Subject: Horn for our next motorcycles

Hello,

We need a 12 V electric horn for our small and mid-size motorcycles, about 500,000 a year. It sits in the open behind the front wheel, so it gets spray, mud and constant vibration. It won't be immersed.

The horn bolts to a flat lug on the frame with one M8 bolt, 55 mm from the horn's axis. On the same line, 39 mm from the axis, the lug carries an M6 locating stud without a nut. The lug starts 30 mm from the axis. Apart from whatever reaches the lug, the horn must fit inside an 80 mm circle. It may be 35 mm deep overall and weigh 170 g. Allow for road shocks of 10 g. Bolted to a heavy frame, it must sound as strong as it does on the bench.

Drivers have to hear it through a closed window. We want at least 105 dB(A) at 2 m, a basic note between 400 and 500 Hz, and a strong share of the sound between 2 and 4 kHz. That has to hold from 11.5 to 13.5 V. The button and wiring are light, so the mean current must stay below 2 A.

Our harness ends in two separate push-on receptacles for 6.3 x 0.8 mm tabs. The line fits them either way round and pushes with up to 80 N. Neither side of the circuit may touch the frame, and live metal should stay at least 0.5 mm from anything earthed.

We expect 50,000 soundings. A workshop must be able to reset a weak horn from outside with hand tools, and the setting must then hold on the road.

Please send us your proposal, and tell us plainly where it falls short of any of this.

Regards,
Purchasing, motorcycle division

The designer's answer:

**What the brief loads**

Three loads matter. A receptacle pushes a tab with 80 N. A 10 g shock on a horn taken as 150 g is 15 N, acting 55 mm from the M8 bolt. The third is the horn's own hammering: at 450 Hz, 50,000 one-second soundings are over 22 million cycles, so the moving springs must stay well inside their fatigue strength.

**A disc in front, because there is no depth for a trumpet**

A trumpet tuned to 450 Hz needs at least a quarter wave, 343/(4 × 450) = 0.19 m. That is a full turn of duct inside an 80 mm circle. The magnet, diaphragm and mounting already take 25 mm of the 35 mm depth, which leaves 10 mm for duct and mouth together. I choose a disc horn: an armature on a steel diaphragm strikes a fixed pole, and each blow rings a tone disc.

The disc is 60 mm across and 0.8 mm thick. Flat, it would ring a little above 1 kHz. A 2.3 mm crown lifts that to an estimated 3.5 kHz. The crown is also as deep as the washer and rivet head at its centre, so it adds no length.

**Letting the diaphragm switch its own current**

An electronic oscillator would avoid contact wear, but it must follow the diaphragm's resonance. To accept either polarity it also needs a rectifier bridge, which loses well over a volt of the twelve. A contact breaker worked by the armature follows the resonance by itself and ignores polarity.

The armature rests 0.45 mm from the pole. After 0.05 mm a phenolic collar meets the contact spring, and the points part at an estimated 0.15 mm. Momentum covers the rest. The 10 mm core can pull about 80 N at 1.6 T (B²A/2μ₀).

The coil has 210 turns of 0.35 mm wire with a mean diameter of 18.6 mm. That is 12.2 m, or 2.2 ohm.

**Placing the note**

The diaphragm is 0.35 mm spring steel, free between a 62 mm rim and a 14 mm hub clamp. I estimate 133 N/mm. About 34 g moves against 96 g of housing, an effective 25 g, so the natural frequency is √(133,000/0.025)/2π, about 370 Hz. Striking the pole shortens each cycle, and the estimated note is 450 Hz.

The air gap sets both stroke and timing. Holding it by tolerances alone would mean tight limits on a drawn housing, a headed pole and a headed armature. Instead both halves are gauged, and one of nine gasket papers, 0.2 to 0.6 mm in 0.05 mm steps, takes up the difference.

**Hanging it without deadening it**

A rigid bracket would tie the housing to the frame, and the housing has to recoil. A 23 x 1 mm spring-steel strap gives about 11 N/mm away from the lug (3EI/L³ over 47 mm to the bolt's washer). Toward the lug it bears on the lug's edge, a = 30 mm out and b = 17 mm short of the washer, and gives about 31 N/mm (EI/(a²(a/3 + b/4))). So the horn bounces at about 45 to 75 Hz, far below its note. At the M6 hole only 16 mm of width remains, and 15 N × 39 mm gives 220 MPa.

The pole's square passes through the housing and 0.8 mm into the strap, and keys them together. Its tail is riveted over a washer.

**Current past plastic**

The terminals, insulator, housing and contact stack share two rivets. Clamping alone would make the current depend on plastic that creeps. So the rivet heads are soldered to the contact arm and the solder tag, and the tails swell tight in the terminals. Only 1.4 mm of nylon lies in each grip. The remaining plastic there is phenolic.

80 N acting 1.5 mm above a terminal's pad bends a 6.3 x 0.8 mm section to about 180 MPa. At the rivet hole, where 4.9 mm of width remains, bending and thrust together reach 250 MPa at most. Half-hard C260 brass yields at about 350 MPa, so that temper must be specified. Tungsten-faced points take the switching.

**Resetting from outside**

An M3 screw at the back presses the contact arm through an insulating button. One turn moves the points an estimated 0.16 mm. One millimetre of sheet would give only two threads, so a collar is extruded inward, which makes the thread 2 mm long. A lock nut and lacquer hold the setting.

**Hard tools for half a million**

- *Drawn:* the DC01 housing, in four stages, needs one wall thickness, generous radii and holes pierced afterwards. The crimp ring is 0.5 mm galvanised steel, thin enough to roll shut.
- *Blanked or pressed:* strap, washers, disc spacer, diaphragm, tone disc and solder tag. Holes stay well inside the edges.
- *Progressive die:* terminals, contact spring and contact arm. Bends are generous and overbent for springback and preload.
- *Cold headed:* pole and armature in C10C steel, rivets in brass. They need plain steps and moderate upsets.
- *Moulded:* bobbin and button in glass-filled PA6, insulator in PA6; contact base, stack spacer and striker collar in phenolic. They need even walls and draft.
- *Wound and cut:* the coil is wound on its bobbin. Gaskets come off a steel-rule die.
- *Bought:* points, screw, nut and lacquer.

**Building from the housing outwards**

1. Slip the open ring over the housing first. The tab tips later stand 36 mm from the axis and would not pass its 65 mm bore.
2. Press the wound bobbin on the pole, insert both, add strap and washer, and rivet.
3. Solder the rivets to arm and tag before they meet plastic. Fit the points and button.
4. Slide the terminals into the insulator, stack the contacts inside, spin the rivets over and solder the coil leads. Add screw and nut.
5. Stake the collar on the armature. Rivet diaphragm, spacer, disc and washer to it.
6. Gauge, choose the gasket and roll the ring shut. Tune under power, lock and seal.

**Check against the brief**

- *500,000 a year:* every made piece suits hard tooling; the line rate is to be proved.
- *Envelope:* met. The tab tips need a 72 mm circle, and depth is 29.2 mm, or 29.7 mm at full outward swing.
- *Mass:* met, about 130 g summed over the pieces.
- *Frame fixing:* met, with 0.5 mm radial clearance on bolt and stud.
- *10 g shock:* not shown yet. The strap's 220 MPa is static and leaves out the hole's notch, and a sudden shock on a spring can double it. Before release the strap's temper must be fixed and its fatigue worked out with both. Engine vibration between 45 and 75 Hz, or 2,700 to 4,500 rev/min, must be tested on the frame, and the strap resized if it resonates too strongly.
- *Same sound on a heavy frame:* to be tested.
- *105 dB(A):* missed on present estimates, which give 91 to 100 dB(A). Before release rim, diaphragm and tone disc must grow together toward the 80 mm circle, so that the disc leaves the ring's front lip free for rolling, and the coil must draw closer to 2 A, which adds mass and means retuning disc and diaphragm. Even that may not gain the missing 5 to 14 dB, so samples must settle it before tooling.
- *400 to 500 Hz:* estimated at 447 to 476 Hz over the voltage range; to be tested. The natural frequency lies below the note, so pitch depends on the blow and the voltage.
- *2 to 4 kHz:* to be tested. It depends on how near the disc rings to a harmonic.
- *Below 2 A mean:* estimated at 1.5 A at 12 V, in proportion 1.6 A at 13.5 V; to be tested. A mistuned horn can stall with its points shut and draw 13.5/2.2 = 6.1 A, and there is no thermal cut-out. Before release the horn's feed needs a fuse that carries the running current but opens in a stall before coil or wiring overheats; its rating has to be tested. The model still lacks this fuse, as well as the larger rim, diaphragm and tone disc and the higher-current coil called for above.
- *Receptacles:* 80 N met by calculation, 250 against 350 MPa in half-hard strip. The tab's 2.4 mm hole is larger than the standard detent, so it must shrink to that size, and retention is to be tested.
- *Polarity and insulation:* met. Live metal stays about 1 mm from earthed metal.
- *50,000 soundings:* to be tested. Point wear has not been worked out, nor has the fatigue of diaphragm and contact spring; both are due before tooling.
- *Spray and mud:* to be tested. The chamber breathes through the paper gasket; if that lets water in, the paper must be impregnated.
- *Resetting:* met, with nearly two turns out, (0.45 − 0.15)/0.16, until the points stay shut, and just under one in, 0.15/0.16, until they stay open. The screw has no inward stop, and about four turns in the arm is near its elastic limit. An M3 x 8 screw must replace the 10 mm one, so that its head stops on the nut after 3.4 turns.
- *Setting holds on the road:* to be tested.

design.py (build123d, millimetres) builds the pieces and their assembly, and ends with product, the parts list, where each made piece names the folder of its shop programs. Its other words: bodies: what moves as one, the first standing still; joins: how the copies of a body hold; joints: a tree, each at 0 in the pose drawn; after: joints that move first; holds_by: the pair that keeps a setting, or hand, or load; stops: copies that meet at the end of a range; followers: pushed along until they touch; springs: their two ends; cables: drawn only; order: each copy with the way it comes from, and how far; show: about six seconds of the product at work; stands: false if it is held, hung or bolted down; mounted: what a wall, door or bench holds; comes_out: pulls right out; flexes: a piece that bends as the hinge; part_of: the larger machine; in_place: wound, tied or threaded where it sits; limbs: a latch, tab or flap that bends as part of its piece; yearly: how many are made in a year; spec: the ratings, loads, sizes and flows of such a product.

FILE: design.py
"""Motorcycle disc horn, 12 V, lying on its tone disc: bracket toward +x, terminals toward -y."""

from math import radians, sqrt, tan

from build123d import *


# Housing; heights from the underside of its flange
WALL = 1
CHAMBER_D, CHAMBER_H = 55.5, 9
WELL_D, WELL_H = 30, 18.5
BOSS_D, BOSS_H = 19, 21
BOSS_TOP_D = 15.5
CORNER_R, FLANGE_R, FOOT_R = 2.5, 2, 1.5
RIBS, RIB_ANGLE, RIB_END, RIB_L = 3, -15, 26, 16
RIB_W, RIB_H, RIB_SUNK, RIB_SLOPE, RIB_TOP_R, RIB_FOOT_R = 5.6, 1.5, 0.3, 45, 2, 1

# Adjusting screw, ISO 7045, lock nut, ISO 4032, and the lacquer that seals them
SCREW_D, SCREW_L, SCREW_PITCH, SCREW_HEAD_D, SCREW_HEAD_H, SLOT_W = 3, 10, 0.5, 5.6, 2.4, 0.9
NUT_W, NUT_H, NUT_FACE_D, NUT_CONE_D, NUT_CHAMFER, NUT_SINK_D = 5.5, 2.4, 5.4, 6.6, 0.35, 3.45
SCREW_AT = Vector(22, 0).rotate(Axis.Z, -156)
THREAD_BOSS_D, THREAD_L = 4.4, 2  # collar extruded inward from the housing and tapped M3
SEALANT_D, RUN_L, RUN_W, RUN_H = 6.2, 5.5, 2.8, 0.6
RUN_AT = Vector(21, 0).rotate(Axis.Z, -147)

# Rim; the ring's wall centres flange, gasket and diaphragm on each other
RIM_D, RING_BORE, RING_R = 70, 65, 0.9
RING_T, RIM_PLAY, RING_FRONT_BORE = 0.5, 0.4, 62
FLANGE_D = RIM_D - 2 * RING_T - RIM_PLAY
GASKET_T, GASKET_SQUEEZED = 0.4, 0.36  # the middle grade
GASKET_GRADES, GASKET_STEP = 9, 0.05  # the grade that is fitted sets the air gap

# Bracket and its washer
BRACKET_W, BRACKET_T, BRACKET_R, BRACKET_HEEL, BRACKET_REACH = 23, 1, 5, 10.5, 66
MOUNT_X, MOUNT_D = 55, 9  # clears an M8 bolt, ISO 273
LOCATE_X, LOCATE_D = 39, 7  # clears an M6 bolt, ISO 273
WASHER_D, WASHER_T = 15.5, 1

# Pole and armature; both end in a riveted tail, which swells to fill its holes
TAIL_D, TAIL_HOLE = 5, 5.2
UPSET_D, UPSET_H, DIMPLE_D, DIMPLE_H = 6.4, 1.2, 2, 1.8
SQUARE_W, SQUARE_HOLE, SQUARE_R, SQUARE_L = 5.4, 5.6, 1, 1.8  # the pole's square keys the bracket to the housing
POLE_D, POLE_NECK_D, POLE_L = 11.5, 9.6, 7
CORE_D, ARMATURE_UPSET_D = 10, 7.5
AIR_GAP, LOST_MOTION = 0.45, 0.05  # the stroke, and its part before the collar meets the spring
COLLAR_D, COLLAR_BORE, COLLAR_T = 18, 11.1, 1.4
COLLAR_SEAT_D, STAKE_D, STAKE_H = 11, 12.2, 0.4  # the seat is staked over the collar

# Diaphragm, for some 450 blows a second with the horn on its springy bracket; the tone disc rings near 3.5 kHz
DIAPHRAGM_T, HUB_D, DISH_D, DISH_H, DISH_R = 0.35, 16, 24, 0.8, 4
DISC_D, DISC_T, CROWN_IN, CROWN_OUT, CROWN_H = 60, 0.8, 8.5, 28, 2.3
CLAMP_D, DISC_SPACER_T = 14, 2  # the armature's flange and the spacer clamp the diaphragm

# Bobbin and coil: 210 turns of grade 1 enamelled wire, 2.2 ohm, a mean of about 1.45 A at 12 V
BOBBIN_D, BOBBIN_H, BOBBIN_BORE, BOBBIN_WALL, BOBBIN_SEAT = 24, 9.2, 12, 1, 2
BOBBIN_GRIP, BOBBIN_NIP = 0.08, 0.08  # tight on the pole's knurl, and squeezed between its collar and the housing
BOBBIN_DRAFT, LEAD_SLOT_W, LEAD_Y = 0.12, 1.2, -5
WIRE_D, WIRE_LAY, LAYER_GAP, LAYERS, TURNS = 0.35, 0.38, 0.01, 12, 18
POLE_NECK_L = BOSS_H - WELL_H + BOBBIN_SEAT - BOBBIN_NIP
COIL_BORE = BOBBIN_BORE + 2 * BOBBIN_WALL
COIL_D, COIL_H = COIL_BORE + 2 * LAYERS * WIRE_LAY, TURNS * WIRE_LAY

# Terminals; lengths from the rivet toward the tip
RIVET_X, RIVET_Y = 8, -20
TAB_W, TAB_T = 6.3, 0.8  # flat quick-connect tab 6.3 x 0.8, IEC 61210
PAD_W, PAD_L, TAB_END, TAB_HOLE_AT, TAB_HOLE_D = 8, 4.8, 14.5, 10.5, 2.4
TAB_RISE, TAB_CORNER_L, TAB_CORNER_W, LEAD_IN_L, LEAD_IN_H = 1.5, 1.5, 0.9, 1.2, 0.2
TAB_JOGGLE = dict(at=4.7, rise=TAB_RISE, angle=50, radius=0.8, t=TAB_T)
POCKET_W, POCKET_L, POCKET_WALL, POCKET_H, POCKET_FLOOR = 8.3, 5, 1, 3.7, 1.4
LIP_W, LIP_L, LIP_T, BRIDGE_W = 1, 2.8, 0.9, 5
RIVET_D, RIVET_HOLE, RIVET_UPSET_D, RIVET_UPSET_H = 3, 3.1, 4.4, 1.6
RIVET_HEAD_D, RIVET_HEAD_H = 6.5, 1
SLEEVE_D, SLEEVE_HOLE = 4.8, 5
SLEEVE_BORE, SLEEVE_ROOT_D = 2.95, 5.05  # the sleeves seal on the rivets, and by a tapered root in the housing
SLEEVE_SEAT, SLEEVE_LAP, RECESS_H, STACK_HOLE = 4.9, 0.6, 0.8, 3.2  # they locate base, spring and spacer, and end in recesses

# Contact breaker; lengths from the long rivet toward the points, which press with 6 N and part after 0.15 mm of stroke
BREAKER_ANGLE = 147
BREAKER = Pos(RIVET_X, RIVET_Y) * Rot(Z=BREAKER_ANGLE)
BASE_T, CHEEK_T, CHEEK_L, CHEEK_H, KEY_PLAY = 2, 1.5, 9, 4.2, 0.1
ROOT_W, LEAF_W, POINT_AT, NOTCH_R = 8, 5, 18, 0.6
SPRING_T, ARM_T, LEAF_STEP = 0.4, 0.8, 0.5
SPRING_JOGGLE = dict(at=4.5, rise=-LEAF_STEP, angle=10, radius=2, t=SPRING_T)
ARM_JOGGLE = dict(at=11.5, rise=LEAF_STEP, angle=10, radius=3.2, t=ARM_T)  # overbent here, the arm keeps its point level
TONGUE_W, TONGUE_L = 4, 5.3  # lies over the striker collar
LUG_W, LUG_L, LUG_HOLE, SPRING_LUG_ANGLE, TAG_LUG_ANGLE = 3.2, 6.5, 1, -130, 165
TAG_FLAT, KEY_W, KEY_L, KEY_H = 3.4, 2.2, 3.5, 0.8  # a rib on the base lies against the flat of the solder tag
BUTTON_H = 2  # keeps the screw, and so the housing, off the live arm
PEG_D, PEG_HOLE, PEG_UPSET_D, PEG_UPSET_H = 1.8, 2, 3.2, 0.7
POINT_D, POINT_H, POINT_DOME = 3.5, 1, 0.1
POINT_SHANK, POINT_HOLE, POINT_UPSET_D, POINT_UPSET_H = 1.5, 1.6, 2.4, 0.4
SHORT_SLEEVE, LONG_SLEEVE = WALL + SLEEVE_LAP, WALL + BASE_T + SPRING_T + SLEEVE_LAP

# Levels above the floor
HUB_Z = CROWN_H + DISC_T + DISC_SPACER_T + DIAPHRAGM_T
DIAPHRAGM_Z = HUB_Z - DIAPHRAGM_T - DISH_H
FLANGE_Z = DIAPHRAGM_Z + DIAPHRAGM_T + GASKET_SQUEEZED
SHELF_Z, BOSS_Z = FLANGE_Z + CHAMBER_H, FLANGE_Z + BOSS_H
BOBBIN_Z = FLANGE_Z + WELL_H - WALL + BOBBIN_NIP / 2 - BOBBIN_H
COIL_Z = BOBBIN_Z + (BOBBIN_H - COIL_H) / 2
POLE_Z = BOSS_Z - WALL - POLE_L
PAD_Z = SHELF_Z + POCKET_FLOOR
SPRING_Z = SHELF_Z - WALL - BASE_T - SPRING_T
POINTS_Z = SPRING_Z - LEAF_STEP - POINT_H
SPACER_T = 2 * (LEAF_STEP + POINT_H)
ARM_Z = SPRING_Z - SPACER_T - ARM_T
BUTTON_Z = POINTS_Z - POINT_H
SCREW_Z = BUTTON_Z + BUTTON_H + SCREW_L
COLLAR_Z = SPRING_Z - LEAF_STEP - LOST_MOTION - COLLAR_T
TAG = Pos(-RIVET_X, RIVET_Y, SPRING_Z)

# What each riveted tail and the ring grip
POLE_GRIP = WALL + BRACKET_T + WASHER_T
ARMATURE_GRIP = HUB_Z - CROWN_H + WASHER_T
LONG_GRIP, SHORT_GRIP = PAD_Z + TAB_T - ARM_Z, PAD_Z + TAB_T - SPRING_Z
RING_GRIP = FLANGE_Z + WALL - DIAPHRAGM_Z

ON = (Align.CENTER, Align.CENTER, Align.MIN)
UNDER = (Align.CENTER, Align.CENTER, Align.MAX)
FROM = (Align.MIN, Align.CENTER)


def section(*corners):
    """Half section to revolve: (r, z), or (r, z, radius) for a rounded corner."""
    with BuildSketch(Plane.XZ) as half:
        Polygon(*[c[:2] for c in corners], align=None)
        for r, z, radius in (c for c in corners if len(c) == 3):
            fillet(half.vertices().sort_by_distance((r, z, 0))[0], radius)
    return half.sketch


def joggled(outline, at, rise, angle, radius, t):
    """A strip of that outline, with two opposite bends across x that step it up or down."""
    run = abs(rise) / tan(radians(angle))
    with BuildPart() as strip:
        with BuildSketch(Plane.XZ):
            with BuildLine():
                FilletPolyline((-10, t / 2), (at, t / 2), (at + run, t / 2 + rise), (40, t / 2 + rise), radius=radius + t / 2)
                offset(amount=t / 2)
            make_face()
        extrude(amount=10, both=True)
        extrude(outline, amount=abs(rise) + t, both=True, mode=Mode.INTERSECT)
    return strip.part


def sharp_corners(sketch):
    """The corners of an outline that its punch needs rounded."""
    edges = sketch.face().outer_wire().order_edges()
    return [sketch.vertices().sort_by_distance(b @ 0)[0] for a, b in zip(edges[-1:] + edges, edges) if (a % 1).get_angle(b % 0) > 15]


def flat_ring(outside, bore, thickness):
    with BuildPart() as ring:
        Cylinder(outside / 2, thickness, align=ON)
        Hole(bore / 2)
    return ring.part


def solder_lug(angle):
    with BuildSketch() as lug:
        with Locations(Rot(Z=angle) * Pos(LUG_L / 2, 0)):
            SlotCenterToCenter(LUG_L, LUG_W)
        with PolarLocations(LUG_L, 1, angle):
            Circle(LUG_HOLE / 2, mode=Mode.SUBTRACT)
    return lug.sketch


def square(width):
    with BuildSketch() as outline:
        RectangleRounded(width, width, SQUARE_R)
    return outline.sketch


def riveted_tail(grip, head_d):
    with BuildPart() as tail:
        revolve(section((0, 0), (TAIL_HOLE / 2, 0), (TAIL_HOLE / 2, grip), (head_d / 2, grip),
                        (head_d / 2, grip + UPSET_H - 0.3, 0.3), (head_d / 3, grip + UPSET_H), (0, grip + UPSET_H)))
        with Locations((0, 0, grip + UPSET_H)):
            Hole(DIMPLE_D / 2, DIMPLE_H)
    return tail.part


def housing_form(inset):
    """The stepped cup as a solid: its outside, or with inset = WALL the room in it."""
    lean = inset * tan(radians(RIB_SLOPE / 2))
    with BuildPart() as rib:
        with BuildSketch(Plane.XY.offset(CHAMBER_H - RIB_SUNK - inset)):
            RectangleRounded(RIB_L - 2 * lean, RIB_W - 2 * lean, RIB_W / 2 - 0.2 - lean)
        extrude(amount=RIB_H, taper=90 - RIB_SLOPE)
        fillet(rib.edges().group_by(Axis.Z)[-1], RIB_TOP_R - inset)
    with BuildPart() as form:
        revolve(section(
            (0, -inset), (FLANGE_D / 2 + inset, -inset), (FLANGE_D / 2 + inset, WALL - inset),
            (CHAMBER_D / 2 - inset, WALL - inset, FLANGE_R + inset),
            (CHAMBER_D / 2 - inset, CHAMBER_H - inset, CORNER_R - inset),
            (WELL_D / 2 - inset, CHAMBER_H - inset, FOOT_R + inset),
            (WELL_D / 2 - inset, WELL_H - inset, CORNER_R - inset),
            ((BOSS_D - inset) / 2, WELL_H - inset, FOOT_R + inset),
            ((BOSS_TOP_D - inset) / 2, BOSS_H - inset, CORNER_R - inset), (0, BOSS_H - inset)))
        with PolarLocations(RIB_END - RIB_L / 2, RIBS, RIB_ANGLE):
            add(rib.part)
        fillet(form.edges(Select.NEW), RIB_FOOT_R + inset)
    return form.part


def housing_shell():
    """As drawn, with a pip for the tapped collar, before it is pierced."""
    with BuildPart() as shell:
        add(housing_form(0))
        add(housing_form(WALL), mode=Mode.SUBTRACT)
        with Locations(SCREW_AT + (0, 0, CHAMBER_H)):
            Cylinder(THREAD_BOSS_D / 2, THREAD_L, align=UNDER)
            Hole(THREAD_BOSS_D / 2 - WALL, THREAD_L - WALL)
    return shell.part


def make_housing():
    with BuildPart() as housing:
        add(housing_shell())
        extrude(square(SQUARE_HOLE), amount=BOSS_H, mode=Mode.SUBTRACT)
        with Locations((-RIVET_X, RIVET_Y), (RIVET_X, RIVET_Y)):
            Hole(SLEEVE_HOLE / 2)
        with Locations(SCREW_AT):
            Hole(SCREW_D / 2)
    return housing.part


def make_crimp_ring():
    front, back, out, inner_r = RING_FRONT_BORE / 2, RING_BORE / 2, RIM_D / 2, RING_R - RING_T
    with BuildPart() as ring:
        revolve(section((front, -RING_T), (out, -RING_T, RING_R), (out, RING_GRIP + RING_T, RING_R), (back, RING_GRIP + RING_T),
                        (back, RING_GRIP), (out - RING_T, RING_GRIP, inner_r), (out - RING_T, 0, inner_r), (front, 0)))
    return ring.part


def make_gasket():
    # Drawn at its free thickness
    return flat_ring(FLANGE_D, RING_FRONT_BORE, GASKET_T)


def make_bracket():
    with BuildPart() as bracket:
        with BuildSketch():
            with Locations((-BRACKET_HEEL, 0)):
                RectangleRounded(BRACKET_HEEL + BRACKET_REACH, BRACKET_W, BRACKET_R, align=FROM)
        extrude(amount=BRACKET_T)
        extrude(square(SQUARE_HOLE), amount=BRACKET_T, mode=Mode.SUBTRACT)
        for x, d in (LOCATE_X, LOCATE_D), (MOUNT_X, MOUNT_D):
            with Locations((x, 0)):
                Hole(d / 2)
    return bracket.part


def make_washer():
    return flat_ring(WASHER_D, TAIL_HOLE, WASHER_T)


def make_pole():
    with BuildPart() as pole:
        revolve(section((0, -POLE_L), (POLE_D / 2, -POLE_L, 0.3), (POLE_D / 2, -POLE_NECK_L),
                        (POLE_NECK_D / 2, -POLE_NECK_L), (POLE_NECK_D / 2, 0, 0.3), (0, 0)))
        extrude(square(SQUARE_HOLE), amount=SQUARE_L)
        add(riveted_tail(POLE_GRIP, UPSET_D))
    return pole.part


def make_armature():
    seat, lip, face = HUB_Z - COLLAR_Z, HUB_Z - COLLAR_Z - COLLAR_T, HUB_Z + AIR_GAP - POLE_Z
    with BuildPart() as armature:
        revolve(section((0, 0), (CLAMP_D / 2, 0, 0.3), (CLAMP_D / 2, seat, 0.3), (COLLAR_SEAT_D / 2, seat), (COLLAR_SEAT_D / 2, lip),
                        (STAKE_D / 2, lip), (STAKE_D / 2, lip - STAKE_H), (CORE_D / 2, lip - STAKE_H), (CORE_D / 2, face, 0.3), (0, face)))
        add(riveted_tail(ARMATURE_GRIP, ARMATURE_UPSET_D))
    return armature.part


def make_striker_collar():
    return flat_ring(COLLAR_D, COLLAR_BORE, COLLAR_T)


def make_diaphragm():
    mid = DIAPHRAGM_T / 2
    with BuildPart() as diaphragm:
        with BuildSketch(Plane.XZ):
            with BuildLine():
                FilletPolyline((TAIL_HOLE / 2, DISH_H + mid), (HUB_D / 2, DISH_H + mid), (DISH_D / 2, mid), (FLANGE_D / 2, mid), radius=DISH_R)
            trace(line_width=DIAPHRAGM_T)
        revolve()
    return diaphragm.part


def make_tone_disc():
    mid = DISC_T / 2
    with BuildPart() as disc:
        with BuildSketch(Plane.XZ):
            with BuildLine() as line:
                Line((TAIL_HOLE / 2, mid), (CROWN_IN, mid))
                ThreePointArc((CROWN_IN, mid), ((CROWN_IN + CROWN_OUT) / 2, mid - CROWN_H), (CROWN_OUT, mid))
                Line((CROWN_OUT, mid), (DISC_D / 2, mid))
                fillet(line.vertices().sort_by(Axis.X)[1:3], 3)
            trace(line_width=DISC_T)
        revolve()
    return disc.part


def make_disc_spacer():
    return flat_ring(CLAMP_D, TAIL_HOLE, DISC_SPACER_T)


def make_bobbin():
    # Drawn before the riveted pole springs its flange against the housing
    bore, barrel, out, neck = BOBBIN_BORE / 2, COIL_BORE / 2, BOBBIN_D / 2, (POLE_NECK_D - BOBBIN_GRIP) / 2
    seat, draft = BOBBIN_H - BOBBIN_SEAT, BOBBIN_DRAFT
    with BuildPart() as bobbin:
        revolve(section((bore + draft, 0), (out, 0), (out, BOBBIN_WALL - draft), (barrel, BOBBIN_WALL + draft, 0.25),
                        (barrel, BOBBIN_H - BOBBIN_WALL - draft, 0.25), (out, BOBBIN_H - BOBBIN_WALL + draft), (out, BOBBIN_H),
                        (neck, BOBBIN_H), (neck, seat), (bore, seat, 0.25)))
        with BuildSketch():  # a slot for each lead
            with Locations((0, LEAD_Y)):
                Rectangle(BOBBIN_D, LEAD_SLOT_W)
            Rectangle(2 * sqrt(barrel**2 - LEAD_Y**2), BOBBIN_D, mode=Mode.SUBTRACT)
            Circle(barrel - 0.1, mode=Mode.SUBTRACT)
        extrude(amount=1.5 * BOBBIN_WALL, mode=Mode.SUBTRACT)
    return bobbin.part


def make_coil():
    # Each layer of enamelled wire is drawn as a tube that turns back at the flange
    with BuildPart() as coil:
        with BuildSketch(Plane.XZ):
            with Locations((COIL_BORE / 2, 0)):
                RectangleRounded(LAYERS * WIRE_LAY, COIL_H, WIRE_LAY / 2, align=Align.MIN)
            with Locations([(COIL_BORE / 2 + k * WIRE_LAY, COIL_H / 2 + WIRE_LAY * (-1) ** k) for k in range(1, LAYERS)]):
                Rectangle(LAYER_GAP, COIL_H, mode=Mode.SUBTRACT)
        revolve()
    return coil.part


def terminal_outline(taken_up=0):
    """Seen from above, or in the flat with the length that the joggle takes up."""
    end, side = TAB_END + taken_up, TAB_W / 2
    with BuildSketch() as outline:
        Polygon((0, 0), (end, 0), (end, side - TAB_CORNER_W), (end - TAB_CORNER_L, side), (0, side), align=None)
        mirror(about=Plane.XZ)
        fillet(outline.vertices().sort_by(Axis.X)[-4:], TAB_T)
        Circle(PAD_W / 2)
        Rectangle(PAD_L + taken_up, PAD_W, align=FROM)
        Circle(RIVET_HOLE / 2, mode=Mode.SUBTRACT)
        with Locations((TAB_HOLE_AT + taken_up, 0)):
            Circle(TAB_HOLE_D / 2, mode=Mode.SUBTRACT)
    return outline.sketch


def terminal_strip(outline):
    """Joggled, with a lead-in coined on both faces of the tip."""
    with BuildPart() as strip:
        add(joggled(outline, **TAB_JOGGLE))
        with BuildSketch(Plane.XZ):
            for z, depth in (TAB_RISE, LEAD_IN_H), (TAB_RISE + TAB_T, -LEAD_IN_H):
                Polygon((TAB_END - LEAD_IN_L, z), (TAB_END + LEAD_IN_L, z), (TAB_END, z + depth), align=None)
        extrude(amount=PAD_W, both=True, mode=Mode.SUBTRACT)
    return strip.part


def make_terminal():
    return terminal_strip(terminal_outline())


def make_terminal_insulator():
    outside = POCKET_W + 2 * POCKET_WALL
    with BuildPart() as pocket:
        with BuildSketch():
            SlotCenterPoint((POCKET_L, 0), (0, 0), outside)
        extrude(amount=POCKET_H, taper=1)
        fillet(pocket.edges().group_by(Axis.Z)[-1], 0.3)
        with BuildSketch(Plane.XY.offset(POCKET_FLOOR)):
            SlotCenterPoint((POCKET_L, 0), (0, 0), POCKET_W)
        extrude(amount=POCKET_H, mode=Mode.SUBTRACT)
        fillet(pocket.edges(Select.LAST).group_by(Axis.Z)[0], 0.25)
        with BuildSketch(Plane.XY.offset(POCKET_H)):  # lips over the terminal's edges
            with Locations((POCKET_L - LIP_L, 0)), GridLocations(0, POCKET_W - LIP_W, 1, 2):
                Rectangle(LIP_L, LIP_W, align=FROM)
        extrude(amount=-LIP_T)
    with BuildPart() as insulator:
        with GridLocations(0, 2 * RIVET_X, 1, 2):
            add(pocket.part)
        with Locations((POCKET_L - BRIDGE_W / 2, 0)):
            Box(BRIDGE_W, 2 * RIVET_X - POCKET_W, POCKET_FLOOR, align=ON)
        for y, length in (-RIVET_X, SHORT_SLEEVE), (RIVET_X, LONG_SLEEVE):
            with Locations((0, y)):
                Cylinder(SLEEVE_D / 2, length, align=UNDER)
                chamfer(insulator.edges().sort_by(Axis.Z)[0], 0.3)
                Cone(SLEEVE_D / 2, SLEEVE_ROOT_D / 2, WALL, align=UNDER)
                Hole(SLEEVE_BORE / 2)
        split(bisect_by=Plane((POCKET_L, 0, 0), z_dir=(-1, 0, -tan(radians(1)))))
    return insulator.part


def rivet(grip):
    """As set: the tail has swelled to fill the terminal's hole, so the current needs no pressure from the insulators."""
    shank, swelled, upset = RIVET_D / 2, RIVET_HOLE / 2, RIVET_UPSET_D / 2
    with BuildPart() as pin:
        revolve(section((0, -RIVET_HEAD_H), (RIVET_HEAD_D / 2, -RIVET_HEAD_H, 0.3), (RIVET_HEAD_D / 2, 0), (shank, 0),
                        (shank, grip - TAB_T), (swelled, grip - TAB_T), (swelled, grip),
                        (upset, grip), (upset, grip + RIVET_UPSET_H, 0.3), (0, grip + RIVET_UPSET_H)))
    return pin.part


def make_long_rivet():
    return rivet(LONG_GRIP)


def make_short_rivet():
    return rivet(SHORT_GRIP)

def make_contact_base():
    span = ROOT_W + KEY_PLAY + CHEEK_T
    root = Pos(RIVET_X, 0) * Rot(Z=BREAKER_ANGLE)
    with BuildPart() as base:
        with BuildSketch():
            SlotCenterToCenter(2 * RIVET_X, ROOT_W)
            with Locations(root):
                Rectangle(CHEEK_L, span + CHEEK_T, align=FROM)
        extrude(amount=BASE_T)
        chamfer(base.edges().group_by(Axis.Z)[-1], 0.4)
        with BuildSketch():  # cheeks keep spring and arm from turning
            with Locations(root), GridLocations(0, span, 1, 2):
                Rectangle(CHEEK_L, CHEEK_T, align=FROM)
        extrude(amount=-CHEEK_H, taper=0.5)
        with Locations((TAG_FLAT + (KEY_PLAY + KEY_W) / 2 - RIVET_X, 0)):
            Box(KEY_W, KEY_L, KEY_H, align=UNDER)
        with Locations(root):
            Hole(SLEEVE_SEAT / 2)
        with Locations((-RIVET_X, 0, BASE_T)):
            CounterBoreHole(STACK_HOLE / 2, SLEEVE_SEAT / 2, RECESS_H)
    return base.part


def leaf_outline():
    """From the root to the point, the same for spring and arm."""
    with BuildSketch() as leaf:
        Circle(ROOT_W / 2)
        Polygon((0, 0), (POINT_AT, 0), (POINT_AT, LEAF_W / 2), (CHEEK_L, ROOT_W / 2), (0, ROOT_W / 2), align=None)
        mirror(about=Plane.XZ)
        with Locations((POINT_AT, 0)):
            Circle(LEAF_W / 2)
    return leaf.sketch


def spring_outline():
    with BuildSketch() as outline:
        add(leaf_outline())
        add(solder_lug(SPRING_LUG_ANGLE))
        with Locations((POINT_AT, -TONGUE_L / 2)):
            RectangleRounded(TONGUE_W, TONGUE_L, 1)
        fillet(sharp_corners(outline), NOTCH_R)
        Circle(SLEEVE_SEAT / 2, mode=Mode.SUBTRACT)
        with Locations((POINT_AT, 0)):
            Circle(POINT_HOLE / 2, mode=Mode.SUBTRACT)
    return outline.sketch


def make_contact_spring():
    return joggled(spring_outline(), **SPRING_JOGGLE)


def arm_outline():
    tip = (BREAKER.inverse() * Pos(SCREW_AT)).position
    with BuildSketch() as outline:
        add(leaf_outline())
        SlotCenterPoint((tip + (POINT_AT, 0)) / 2, tip, LEAF_W)
        fillet(sharp_corners(outline), NOTCH_R)
        Circle(RIVET_HOLE / 2, mode=Mode.SUBTRACT)
        with Locations((POINT_AT, 0)):
            Circle(POINT_HOLE / 2, mode=Mode.SUBTRACT)
        with Locations(tip):
            Circle(PEG_HOLE / 2, mode=Mode.SUBTRACT)
    return outline.sketch


def make_contact_arm():
    return joggled(arm_outline(), **ARM_JOGGLE)


def make_insulating_button():
    with BuildPart() as button:
        Cylinder(LEAF_W / 2, BUTTON_H, align=UNDER)
        Cylinder(PEG_D / 2, ARM_T, align=ON)
        with Locations((0, 0, ARM_T)):
            Cylinder(PEG_UPSET_D / 2, PEG_UPSET_H, align=ON)
    return button.part


def make_stack_spacer():
    with BuildPart() as spacer:
        Cylinder(ROOT_W / 2, SPACER_T, align=UNDER)
        CounterBoreHole(STACK_HOLE / 2, SLEEVE_SEAT / 2, RECESS_H)
    return spacer.part


def make_solder_tag():
    with BuildPart() as tag:
        with BuildSketch() as outline:
            Circle(ROOT_W / 2)
            with Locations((TAG_FLAT, 0)):
                Rectangle(ROOT_W, ROOT_W, align=FROM, mode=Mode.SUBTRACT)
            add(solder_lug(TAG_LUG_ANGLE))
            fillet(sharp_corners(outline), NOTCH_R)
        extrude(amount=SPRING_T)
        Hole(RIVET_HOLE / 2)
    return tag.part


def make_point(grip, dome=0):
    with BuildPart() as point:
        Cylinder(POINT_D / 2, POINT_H, align=ON)
        if dome:
            Sphere((POINT_D**2 / 4 + dome**2) / (2 * dome), align=ON, mode=Mode.INTERSECT)
        with Locations((0, 0, POINT_H + grip)):
            Cylinder(POINT_SHANK / 2, grip, align=UNDER)
            Cylinder(POINT_UPSET_D / 2, POINT_UPSET_H, align=ON)
    return point.part


def make_screw():
    with BuildPart() as screw:
        revolve(section((0, -SCREW_L), (SCREW_D / 2, -SCREW_L, 0.35), (SCREW_D / 2, 0),
                        (SCREW_HEAD_D / 2, 0), (SCREW_HEAD_D / 2, SCREW_HEAD_H, 1.4), (0, SCREW_HEAD_H)))
        for plane in Plane.XZ, Plane.YZ:  # cross recess
            with BuildSketch(plane):
                Polygon((-0.6, 0.6), (0.6, 0.6), (1.8, SCREW_HEAD_H), (-1.8, SCREW_HEAD_H), align=None)
            extrude(amount=SLOT_W / 2, both=True, mode=Mode.SUBTRACT)
        with Locations((0, 0, SCREW_HEAD_H)):
            Cone(0.5, 1.3, SCREW_HEAD_H - 0.6, align=UNDER, mode=Mode.SUBTRACT)
            Box(2 * SCREW_HEAD_D, SLOT_W, SLOT_W, align=UNDER, mode=Mode.SUBTRACT)
    return screw.part


def nut_section():
    face, cone = NUT_FACE_D / 2, NUT_CONE_D / 2
    return section((0, 0), (face, 0), (cone, NUT_CHAMFER), (cone, NUT_H - NUT_CHAMFER), (face, NUT_H), (0, NUT_H))


def make_nut():
    with BuildPart() as nut:
        with BuildSketch():
            RegularPolygon(NUT_W / 2, 6, major_radius=False)
        extrude(amount=NUT_H)
        revolve(nut_section(), mode=Mode.INTERSECT)
        with Locations((0, 0, NUT_H)):
            CounterSinkHole(SCREW_D / 2, NUT_SINK_D / 2, counter_sink_angle=90)
    return nut.part


def make_sealant():
    """It fills the chamfer under the nut, and runs out between nut and rib."""
    with BuildPart() as sealant:
        with BuildSketch():
            with Locations(RUN_AT - SCREW_AT):
                SlotOverall(RUN_L, RUN_W, rotation=RIB_ANGLE - 360 / RIBS)
        extrude(amount=RUN_H)
        fillet(sealant.edges().group_by(Axis.Z)[-1], RUN_H - 0.05)
        Cylinder(SEALANT_D / 2, NUT_CHAMFER, align=ON)
        revolve(nut_section(), mode=Mode.SUBTRACT)
    return sealant.part


if __name__ == "__main__":
    washer, terminal = make_washer(), make_terminal()
    assembly = Compound(children=[
        Pos(Z=FLANGE_Z) * make_housing(),  # Housing-1
        Pos(Z=DIAPHRAGM_Z) * make_crimp_ring(),  # Crimp ring-1
        Pos(Z=FLANGE_Z - (GASKET_T + GASKET_SQUEEZED) / 2) * make_gasket(),  # Gasket-1
        Pos(Z=BOSS_Z) * make_bracket(),  # Bracket-1
        Pos(Z=BOSS_Z + BRACKET_T) * washer,  # Washer-1
        Pos(Z=BOSS_Z - WALL) * make_pole(),  # Pole-1
        Pos(Z=BOBBIN_Z) * make_bobbin(),  # Bobbin-1
        Pos(Z=COIL_Z) * make_coil(),  # Coil-1
        Pos(0, RIVET_Y, SHELF_Z) * Rot(Z=-90) * make_terminal_insulator(),  # Terminal insulator-1
        *[Pos(x, RIVET_Y, PAD_Z) * Rot(Z=-90) * terminal for x in (RIVET_X, -RIVET_X)],  # Terminal
        Pos(RIVET_X, RIVET_Y, ARM_Z) * make_long_rivet(),  # Long rivet-1
        TAG * make_short_rivet(),  # Short rivet-1
        TAG * make_solder_tag(),  # Solder tag-1
        Pos(0, RIVET_Y, SPRING_Z + SPRING_T) * make_contact_base(),  # Contact base-1
        BREAKER * Pos(Z=SPRING_Z) * make_contact_spring(),  # Contact spring-1
        BREAKER * Pos(Z=SPRING_Z) * make_stack_spacer(),  # Stack spacer-1
        BREAKER * Pos(Z=ARM_Z) * make_contact_arm(),  # Contact arm-1
        BREAKER * Pos(POINT_AT, 0, POINTS_Z) * make_point(SPRING_T, POINT_DOME),  # Moving point-1
        BREAKER * Pos(POINT_AT, 0, POINTS_Z) * Rot(X=180) * make_point(ARM_T),  # Fixed point-1
        Pos(SCREW_AT) * Pos(Z=BUTTON_Z) * Rot(X=180) * make_insulating_button(),  # Insulating button-1
        Pos(SCREW_AT) * Pos(Z=SCREW_Z) * Rot(Z=70) * make_screw(),  # Adjusting screw-1
        Pos(SCREW_AT) * Pos(Z=SHELF_Z) * Rot(Z=10) * make_nut(),  # Lock nut-1
        Pos(SCREW_AT) * Pos(Z=SHELF_Z) * make_sealant(),  # Sealant-1
        Pos(Z=HUB_Z) * Rot(X=180) * make_armature(),  # Armature-1
        Pos(Z=COLLAR_Z) * make_striker_collar(),  # Striker collar-1
        Pos(Z=DIAPHRAGM_Z) * make_diaphragm(),  # Diaphragm-1
        Pos(Z=CROWN_H + DISC_T) * make_disc_spacer(),  # Disc spacer-1
        Pos(Z=CROWN_H) * make_tone_disc(),  # Tone disc-1
        Pos(Z=CROWN_H - WASHER_T) * washer,  # Washer-2
    ])


def lead(side, layer_d, lug):
    """One end of the winding, along its slot in the bobbin to the solder lug."""
    start, edge = (side * sqrt(d**2 / 4 - LEAD_Y**2) for d in (layer_d, BOBBIN_D))
    return {"d": WIRE_D, "finish": "copper", "through": [
        ["frame", [start, LEAD_Y, COIL_Z], DOWN],
        ["frame", [edge, LEAD_Y - 3, BOBBIN_Z - 1.5], [0, -1, 0]],
        ["frame", (lug * Pos(LUG_L, 0, SPRING_T + WIRE_D / 2)).position, [0, -1, 0]]]}


def put(way, *copies):
    return [{"put": [copy], "from": way, "travel": 30} for copy in copies]


UP, DOWN = [0, 0, 1], [0, 0, -1]
BLACK, BLACK_ZINC, YELLOW_ZINC = "gloss black paint", "black zinc", "yellow zinc"
ACROSS = -BREAKER.y_axis.direction
NUT_RUN = round(360 * (SCREW_Z - SHELF_Z - NUT_H) / SCREW_PITCH)
SCREW_IN, SCREW_OUT = 2 * 360, 14 * 360
ARM_SWING = 3.8  # until the button meets the tapped collar
MADE = {
    "Housing": ("steel DC01", BLACK),
    "Crimp ring": ("galvanised steel DX51D", BLACK),
    "Gasket": ("card", "card"),
    "Bracket": ("spring steel", BLACK),
    "Washer": ("steel DC01", YELLOW_ZINC),
    "Pole": ("cold-heading steel C10C", "zinc steel"),
    "Bobbin": ("PA6-GF30", "white plastic"),
    "Coil": ("copper", "copper"),
    "Terminal insulator": ("PA6", "#858b86 plastic"),
    "Terminal": ("brass C260", "brass"),
    "Long rivet": ("brass C260", "tin"),
    "Short rivet": ("brass C260", "tin"),
    "Solder tag": ("brass C260", "brass"),
    "Contact base": ("bakelite", "black plastic"),
    "Contact spring": ("spring steel", "tin"),
    "Stack spacer": ("bakelite", "black plastic"),
    "Contact arm": ("spring steel", "tin"),
    "Insulating button": ("PA6-GF30", "black plastic"),
    "Armature": ("cold-heading steel C10C", "zinc steel"),
    "Striker collar": ("bakelite", "brown plastic"),
    "Diaphragm": ("spring steel", BLACK_ZINC),
    "Disc spacer": ("steel DC01", YELLOW_ZINC),
    "Tone disc": ("steel DC01", BLACK_ZINC),
}
pieces = {n: {"folder": n.lower().replace(" ", "_"), "material": m, "finish": f} for n, (m, f) in MADE.items()}
for n in "Crimp ring", "Pole", "Armature", "Long rivet", "Short rivet", "Insulating button":
    pieces[n]["set"] = True
for n in "Diaphragm", "Contact spring":
    pieces[n]["flexible"] = True
pieces["Housing"]["threads"] = [{"male": False, "d": SCREW_D, "pitch": SCREW_PITCH,
                                 "from": SCREW_AT + (0, 0, CHAMBER_H), "to": SCREW_AT + (0, 0, CHAMBER_H - THREAD_L)}]

product = {
    "name": "Motorcycle disc horn",
    "yearly": 500000,
    "pieces": {
        **pieces,
        # Only the faces of the points are tungsten, and their steel shanks are drawn as riveted
        **{n: {"bought": f"tungsten-faced contact rivet {POINT_D} x {POINT_SHANK}, grip {grip}", "finish": "steel", "material": "tungsten"}
           for n, grip in (("Moving point", SPRING_T), ("Fixed point", ARM_T))},
        "Adjusting screw": {"bought": f"ISO7045 M{SCREW_D}x{SCREW_L}", "finish": YELLOW_ZINC},  # with a slot as well
        "Lock nut": {"bought": f"ISO4032 M{SCREW_D}", "finish": YELLOW_ZINC},
        # What wicks into the threads is not drawn
        "Sealant": {"bought": "screw-sealing lacquer", "finish": BLACK, "material": "resin"},
    },
    "bodies": {
        "frame": ["Housing-1"],
        "armature": ["Armature-1", "Striker collar-1", "Disc spacer-1", "Tone disc-1", "Washer-2"],
        # The roots of arm and spring stay clamped to the frame
        "contacts": ["Contact arm-1", "Fixed point-1", "Insulating button-1", "Contact spring-1", "Moving point-1"],
        "screw": ["Adjusting screw-1"],
        "nut": ["Lock nut-1"],
    },
    "joins": [
        ["Pole-1", "Washer-1", "stake"], ["Armature-1", "Washer-2", "stake"],
        ["Long rivet-1", "Terminal-1", "stake"], ["Short rivet-1", "Terminal-2", "stake"],
        ["Long rivet-1", "Contact arm-1", "solder"], ["Short rivet-1", "Solder tag-1", "solder"],  # soft soldered before they meet any plastic
        ["Moving point-1", "Contact spring-1", "stake"], ["Fixed point-1", "Contact arm-1", "stake"],
        ["Crimp ring-1", "Housing-1", "crimp"], ["Crimp ring-1", "Diaphragm-1", "crimp"],
        ["Armature-1", "Striker collar-1", "stake"], ["Insulating button-1", "Contact arm-1", "stake"],
        ["Bobbin-1", "Pole-1", "press"], ["Coil-1", "Bobbin-1", "linked"], ["Sealant-1", "Housing-1", "glue"],
    ],
    "joints": [
        # Nothing slides: the diaphragm guides the armature, and its stiffness alone ends the outward swing
        {"name": "stroke", "type": "slide", "on": "frame", "moves": "armature", "at": [0, 0, HUB_Z], "axis": UP, "range": [-AIR_GAP, AIR_GAP]},
        # With the nut backed off further the screw goes on in; the arm is elastic until the button meets the diaphragm, at four turns
        {"name": "tune", "type": "screw", "on": "frame", "moves": "screw", "at": SCREW_AT + (0, 0, SHELF_Z), "axis": UP, "pitch": SCREW_PITCH,
         "range": [-SCREW_IN, SCREW_OUT], "comes_out": True, "after": {"lock": SCREW_IN}, "holds_by": ["Lock nut-1", "Housing-1"]},
        {"name": "lock", "type": "screw", "on": "screw", "moves": "nut", "at": SCREW_AT + (0, 0, SHELF_Z), "axis": UP, "pitch": SCREW_PITCH,
         "range": [0, NUT_RUN]},
        {"name": "setting", "type": "hinge", "on": "frame", "moves": "contacts", "at": (BREAKER * Pos(RIVET_HEAD_D / 2, 0, ARM_Z + ARM_T / 2)).position,
         "axis": ACROSS, "range": [-ARM_SWING, ARM_SWING], "flexes": "Contact arm-1"},
    ],
    "stops": [
        {"joint": "stroke", "at": AIR_GAP, "between": ["Armature-1", "Pole-1"]},
        {"joint": "tune", "at": -SCREW_IN, "between": ["Lock nut-1", "Housing-1"]},
        {"joint": "lock", "at": 0, "between": ["Lock nut-1", "Housing-1"]},
        {"joint": "lock", "at": NUT_RUN, "between": ["Lock nut-1", "Adjusting screw-1"]},
        {"joint": "setting", "at": ARM_SWING, "between": ["Insulating button-1", "Housing-1"]},
        {"joint": "breaker", "at": 0, "between": ["Moving point-1", "Fixed point-1"]},
    ],
    # The diaphragm is clamped all round at rim and hub, and rests unloaded in mid stroke
    "springs": [{"copy": "Diaphragm-1", "from": ["frame", [RING_FRONT_BORE / 2, 0, DIAPHRAGM_Z + DIAPHRAGM_T]],
                 "to": ["armature", [CORE_D / 2, 0, HUB_Z]]}],
    "limbs": [{"name": "breaker", "of": "Contact spring-1", "box": [[ROOT_W / 2, -10, -3], [2 * POINT_AT, 10, 3]], "with": ["Moving point-1"],
               "at": (BREAKER * Pos(ROOT_W / 2, 0, SPRING_Z + SPRING_T / 2)).position, "axis": ACROSS, "range": [0, 3]}],
    "followers": [
        {"joint": "setting", "between": ["Insulating button-1", "Adjusting screw-1"], "toward": 1},
        {"joint": "breaker", "between": ["breaker", "Striker collar-1"], "toward": -1},
    ],
    # Circuit: terminal, long rivet, arm, points, spring, lead, coil, lead, solder tag, short rivet, terminal.
    # The leads are the coil's own wire; their solder on the two lugs is not drawn
    "cables": [lead(1, COIL_BORE + WIRE_LAY, BREAKER * Pos(Z=SPRING_Z) * Rot(Z=SPRING_LUG_ANGLE)),
               lead(-1, COIL_D - WIRE_LAY, TAG * Rot(Z=TAG_LUG_ANGLE))],
    # Each stack is riveted as it is finished, the leads are soldered, and nut and screw are turned in
    # Both halves are gauged, and the gasket's grade is picked for the air gap; last, the horn is tuned under power and sealed
    "order": [
        {"put": ["Housing-1"]}, *put(UP, "Crimp ring-1"),
        {"group": "magnet", "steps": [{"put": ["Bobbin-1"]}, {"put": ["Coil-1"], "in_place": "wound"}, *put(DOWN, "Pole-1")]},
        *put(DOWN, "@magnet"), *put(UP, "Bracket-1", "Washer-1"),
        {"group": "terminals", "steps": [{"put": ["Terminal insulator-1"]}, *put([0, -1, 0], "Terminal-1", "Terminal-2")]},
        {"group": "tag", "steps": [{"put": ["Solder tag-1"]}, *put(DOWN, "Short rivet-1")]},
        {"group": "spring", "steps": [{"put": ["Contact spring-1"]}, *put(DOWN, "Moving point-1")]},
        {"group": "arm", "steps": [{"put": ["Contact arm-1"]}, *put(DOWN, "Long rivet-1"), *put(UP, "Fixed point-1", "Insulating button-1")]},
        *put(UP, "@terminals"), *put(DOWN, "Contact base-1", "@tag", "@spring", "Stack spacer-1", "@arm"),
        {"group": "adjuster", "steps": [{"put": ["Adjusting screw-1"]}, *put(DOWN, "Lock nut-1")]},
        *put(UP, "@adjuster"),
        {"group": "sounder", "steps": [{"put": ["Armature-1"]}, *put(UP, "Striker collar-1"),
                                       *put(DOWN, "Diaphragm-1", "Disc spacer-1", "Tone disc-1", "Washer-2")]},
        *put(DOWN, "Gasket-1", "@sounder"), {"put": ["Sealant-1"], "in_place": "poured"},
    ],
    "show": [*({"move": move, "seconds": 0.5} for move in ({"lock": SCREW_IN}, {"tune": 360}, {"tune": 0}, {"lock": 0})),
             *({"move": {"stroke": z}, "seconds": 0.16} for z in (*(AIR_GAP, -AIR_GAP) * 12, 0))],
    "stands": False,
    "mounted": ["Bracket-1"],
    "part_of": "motorcycle",
    "spec": {"volts": 12, "watts": 18, "grams": 150, "size": [None, RIM_D, None],
             "loads": [{"on": "Terminal-1", "newtons": 80, "way": [0, 1, 0]},  # a receptacle is pushed on
                       {"on": "Housing-1", "newtons": 15, "way": DOWN}]},  # a road shock of 10 g
}
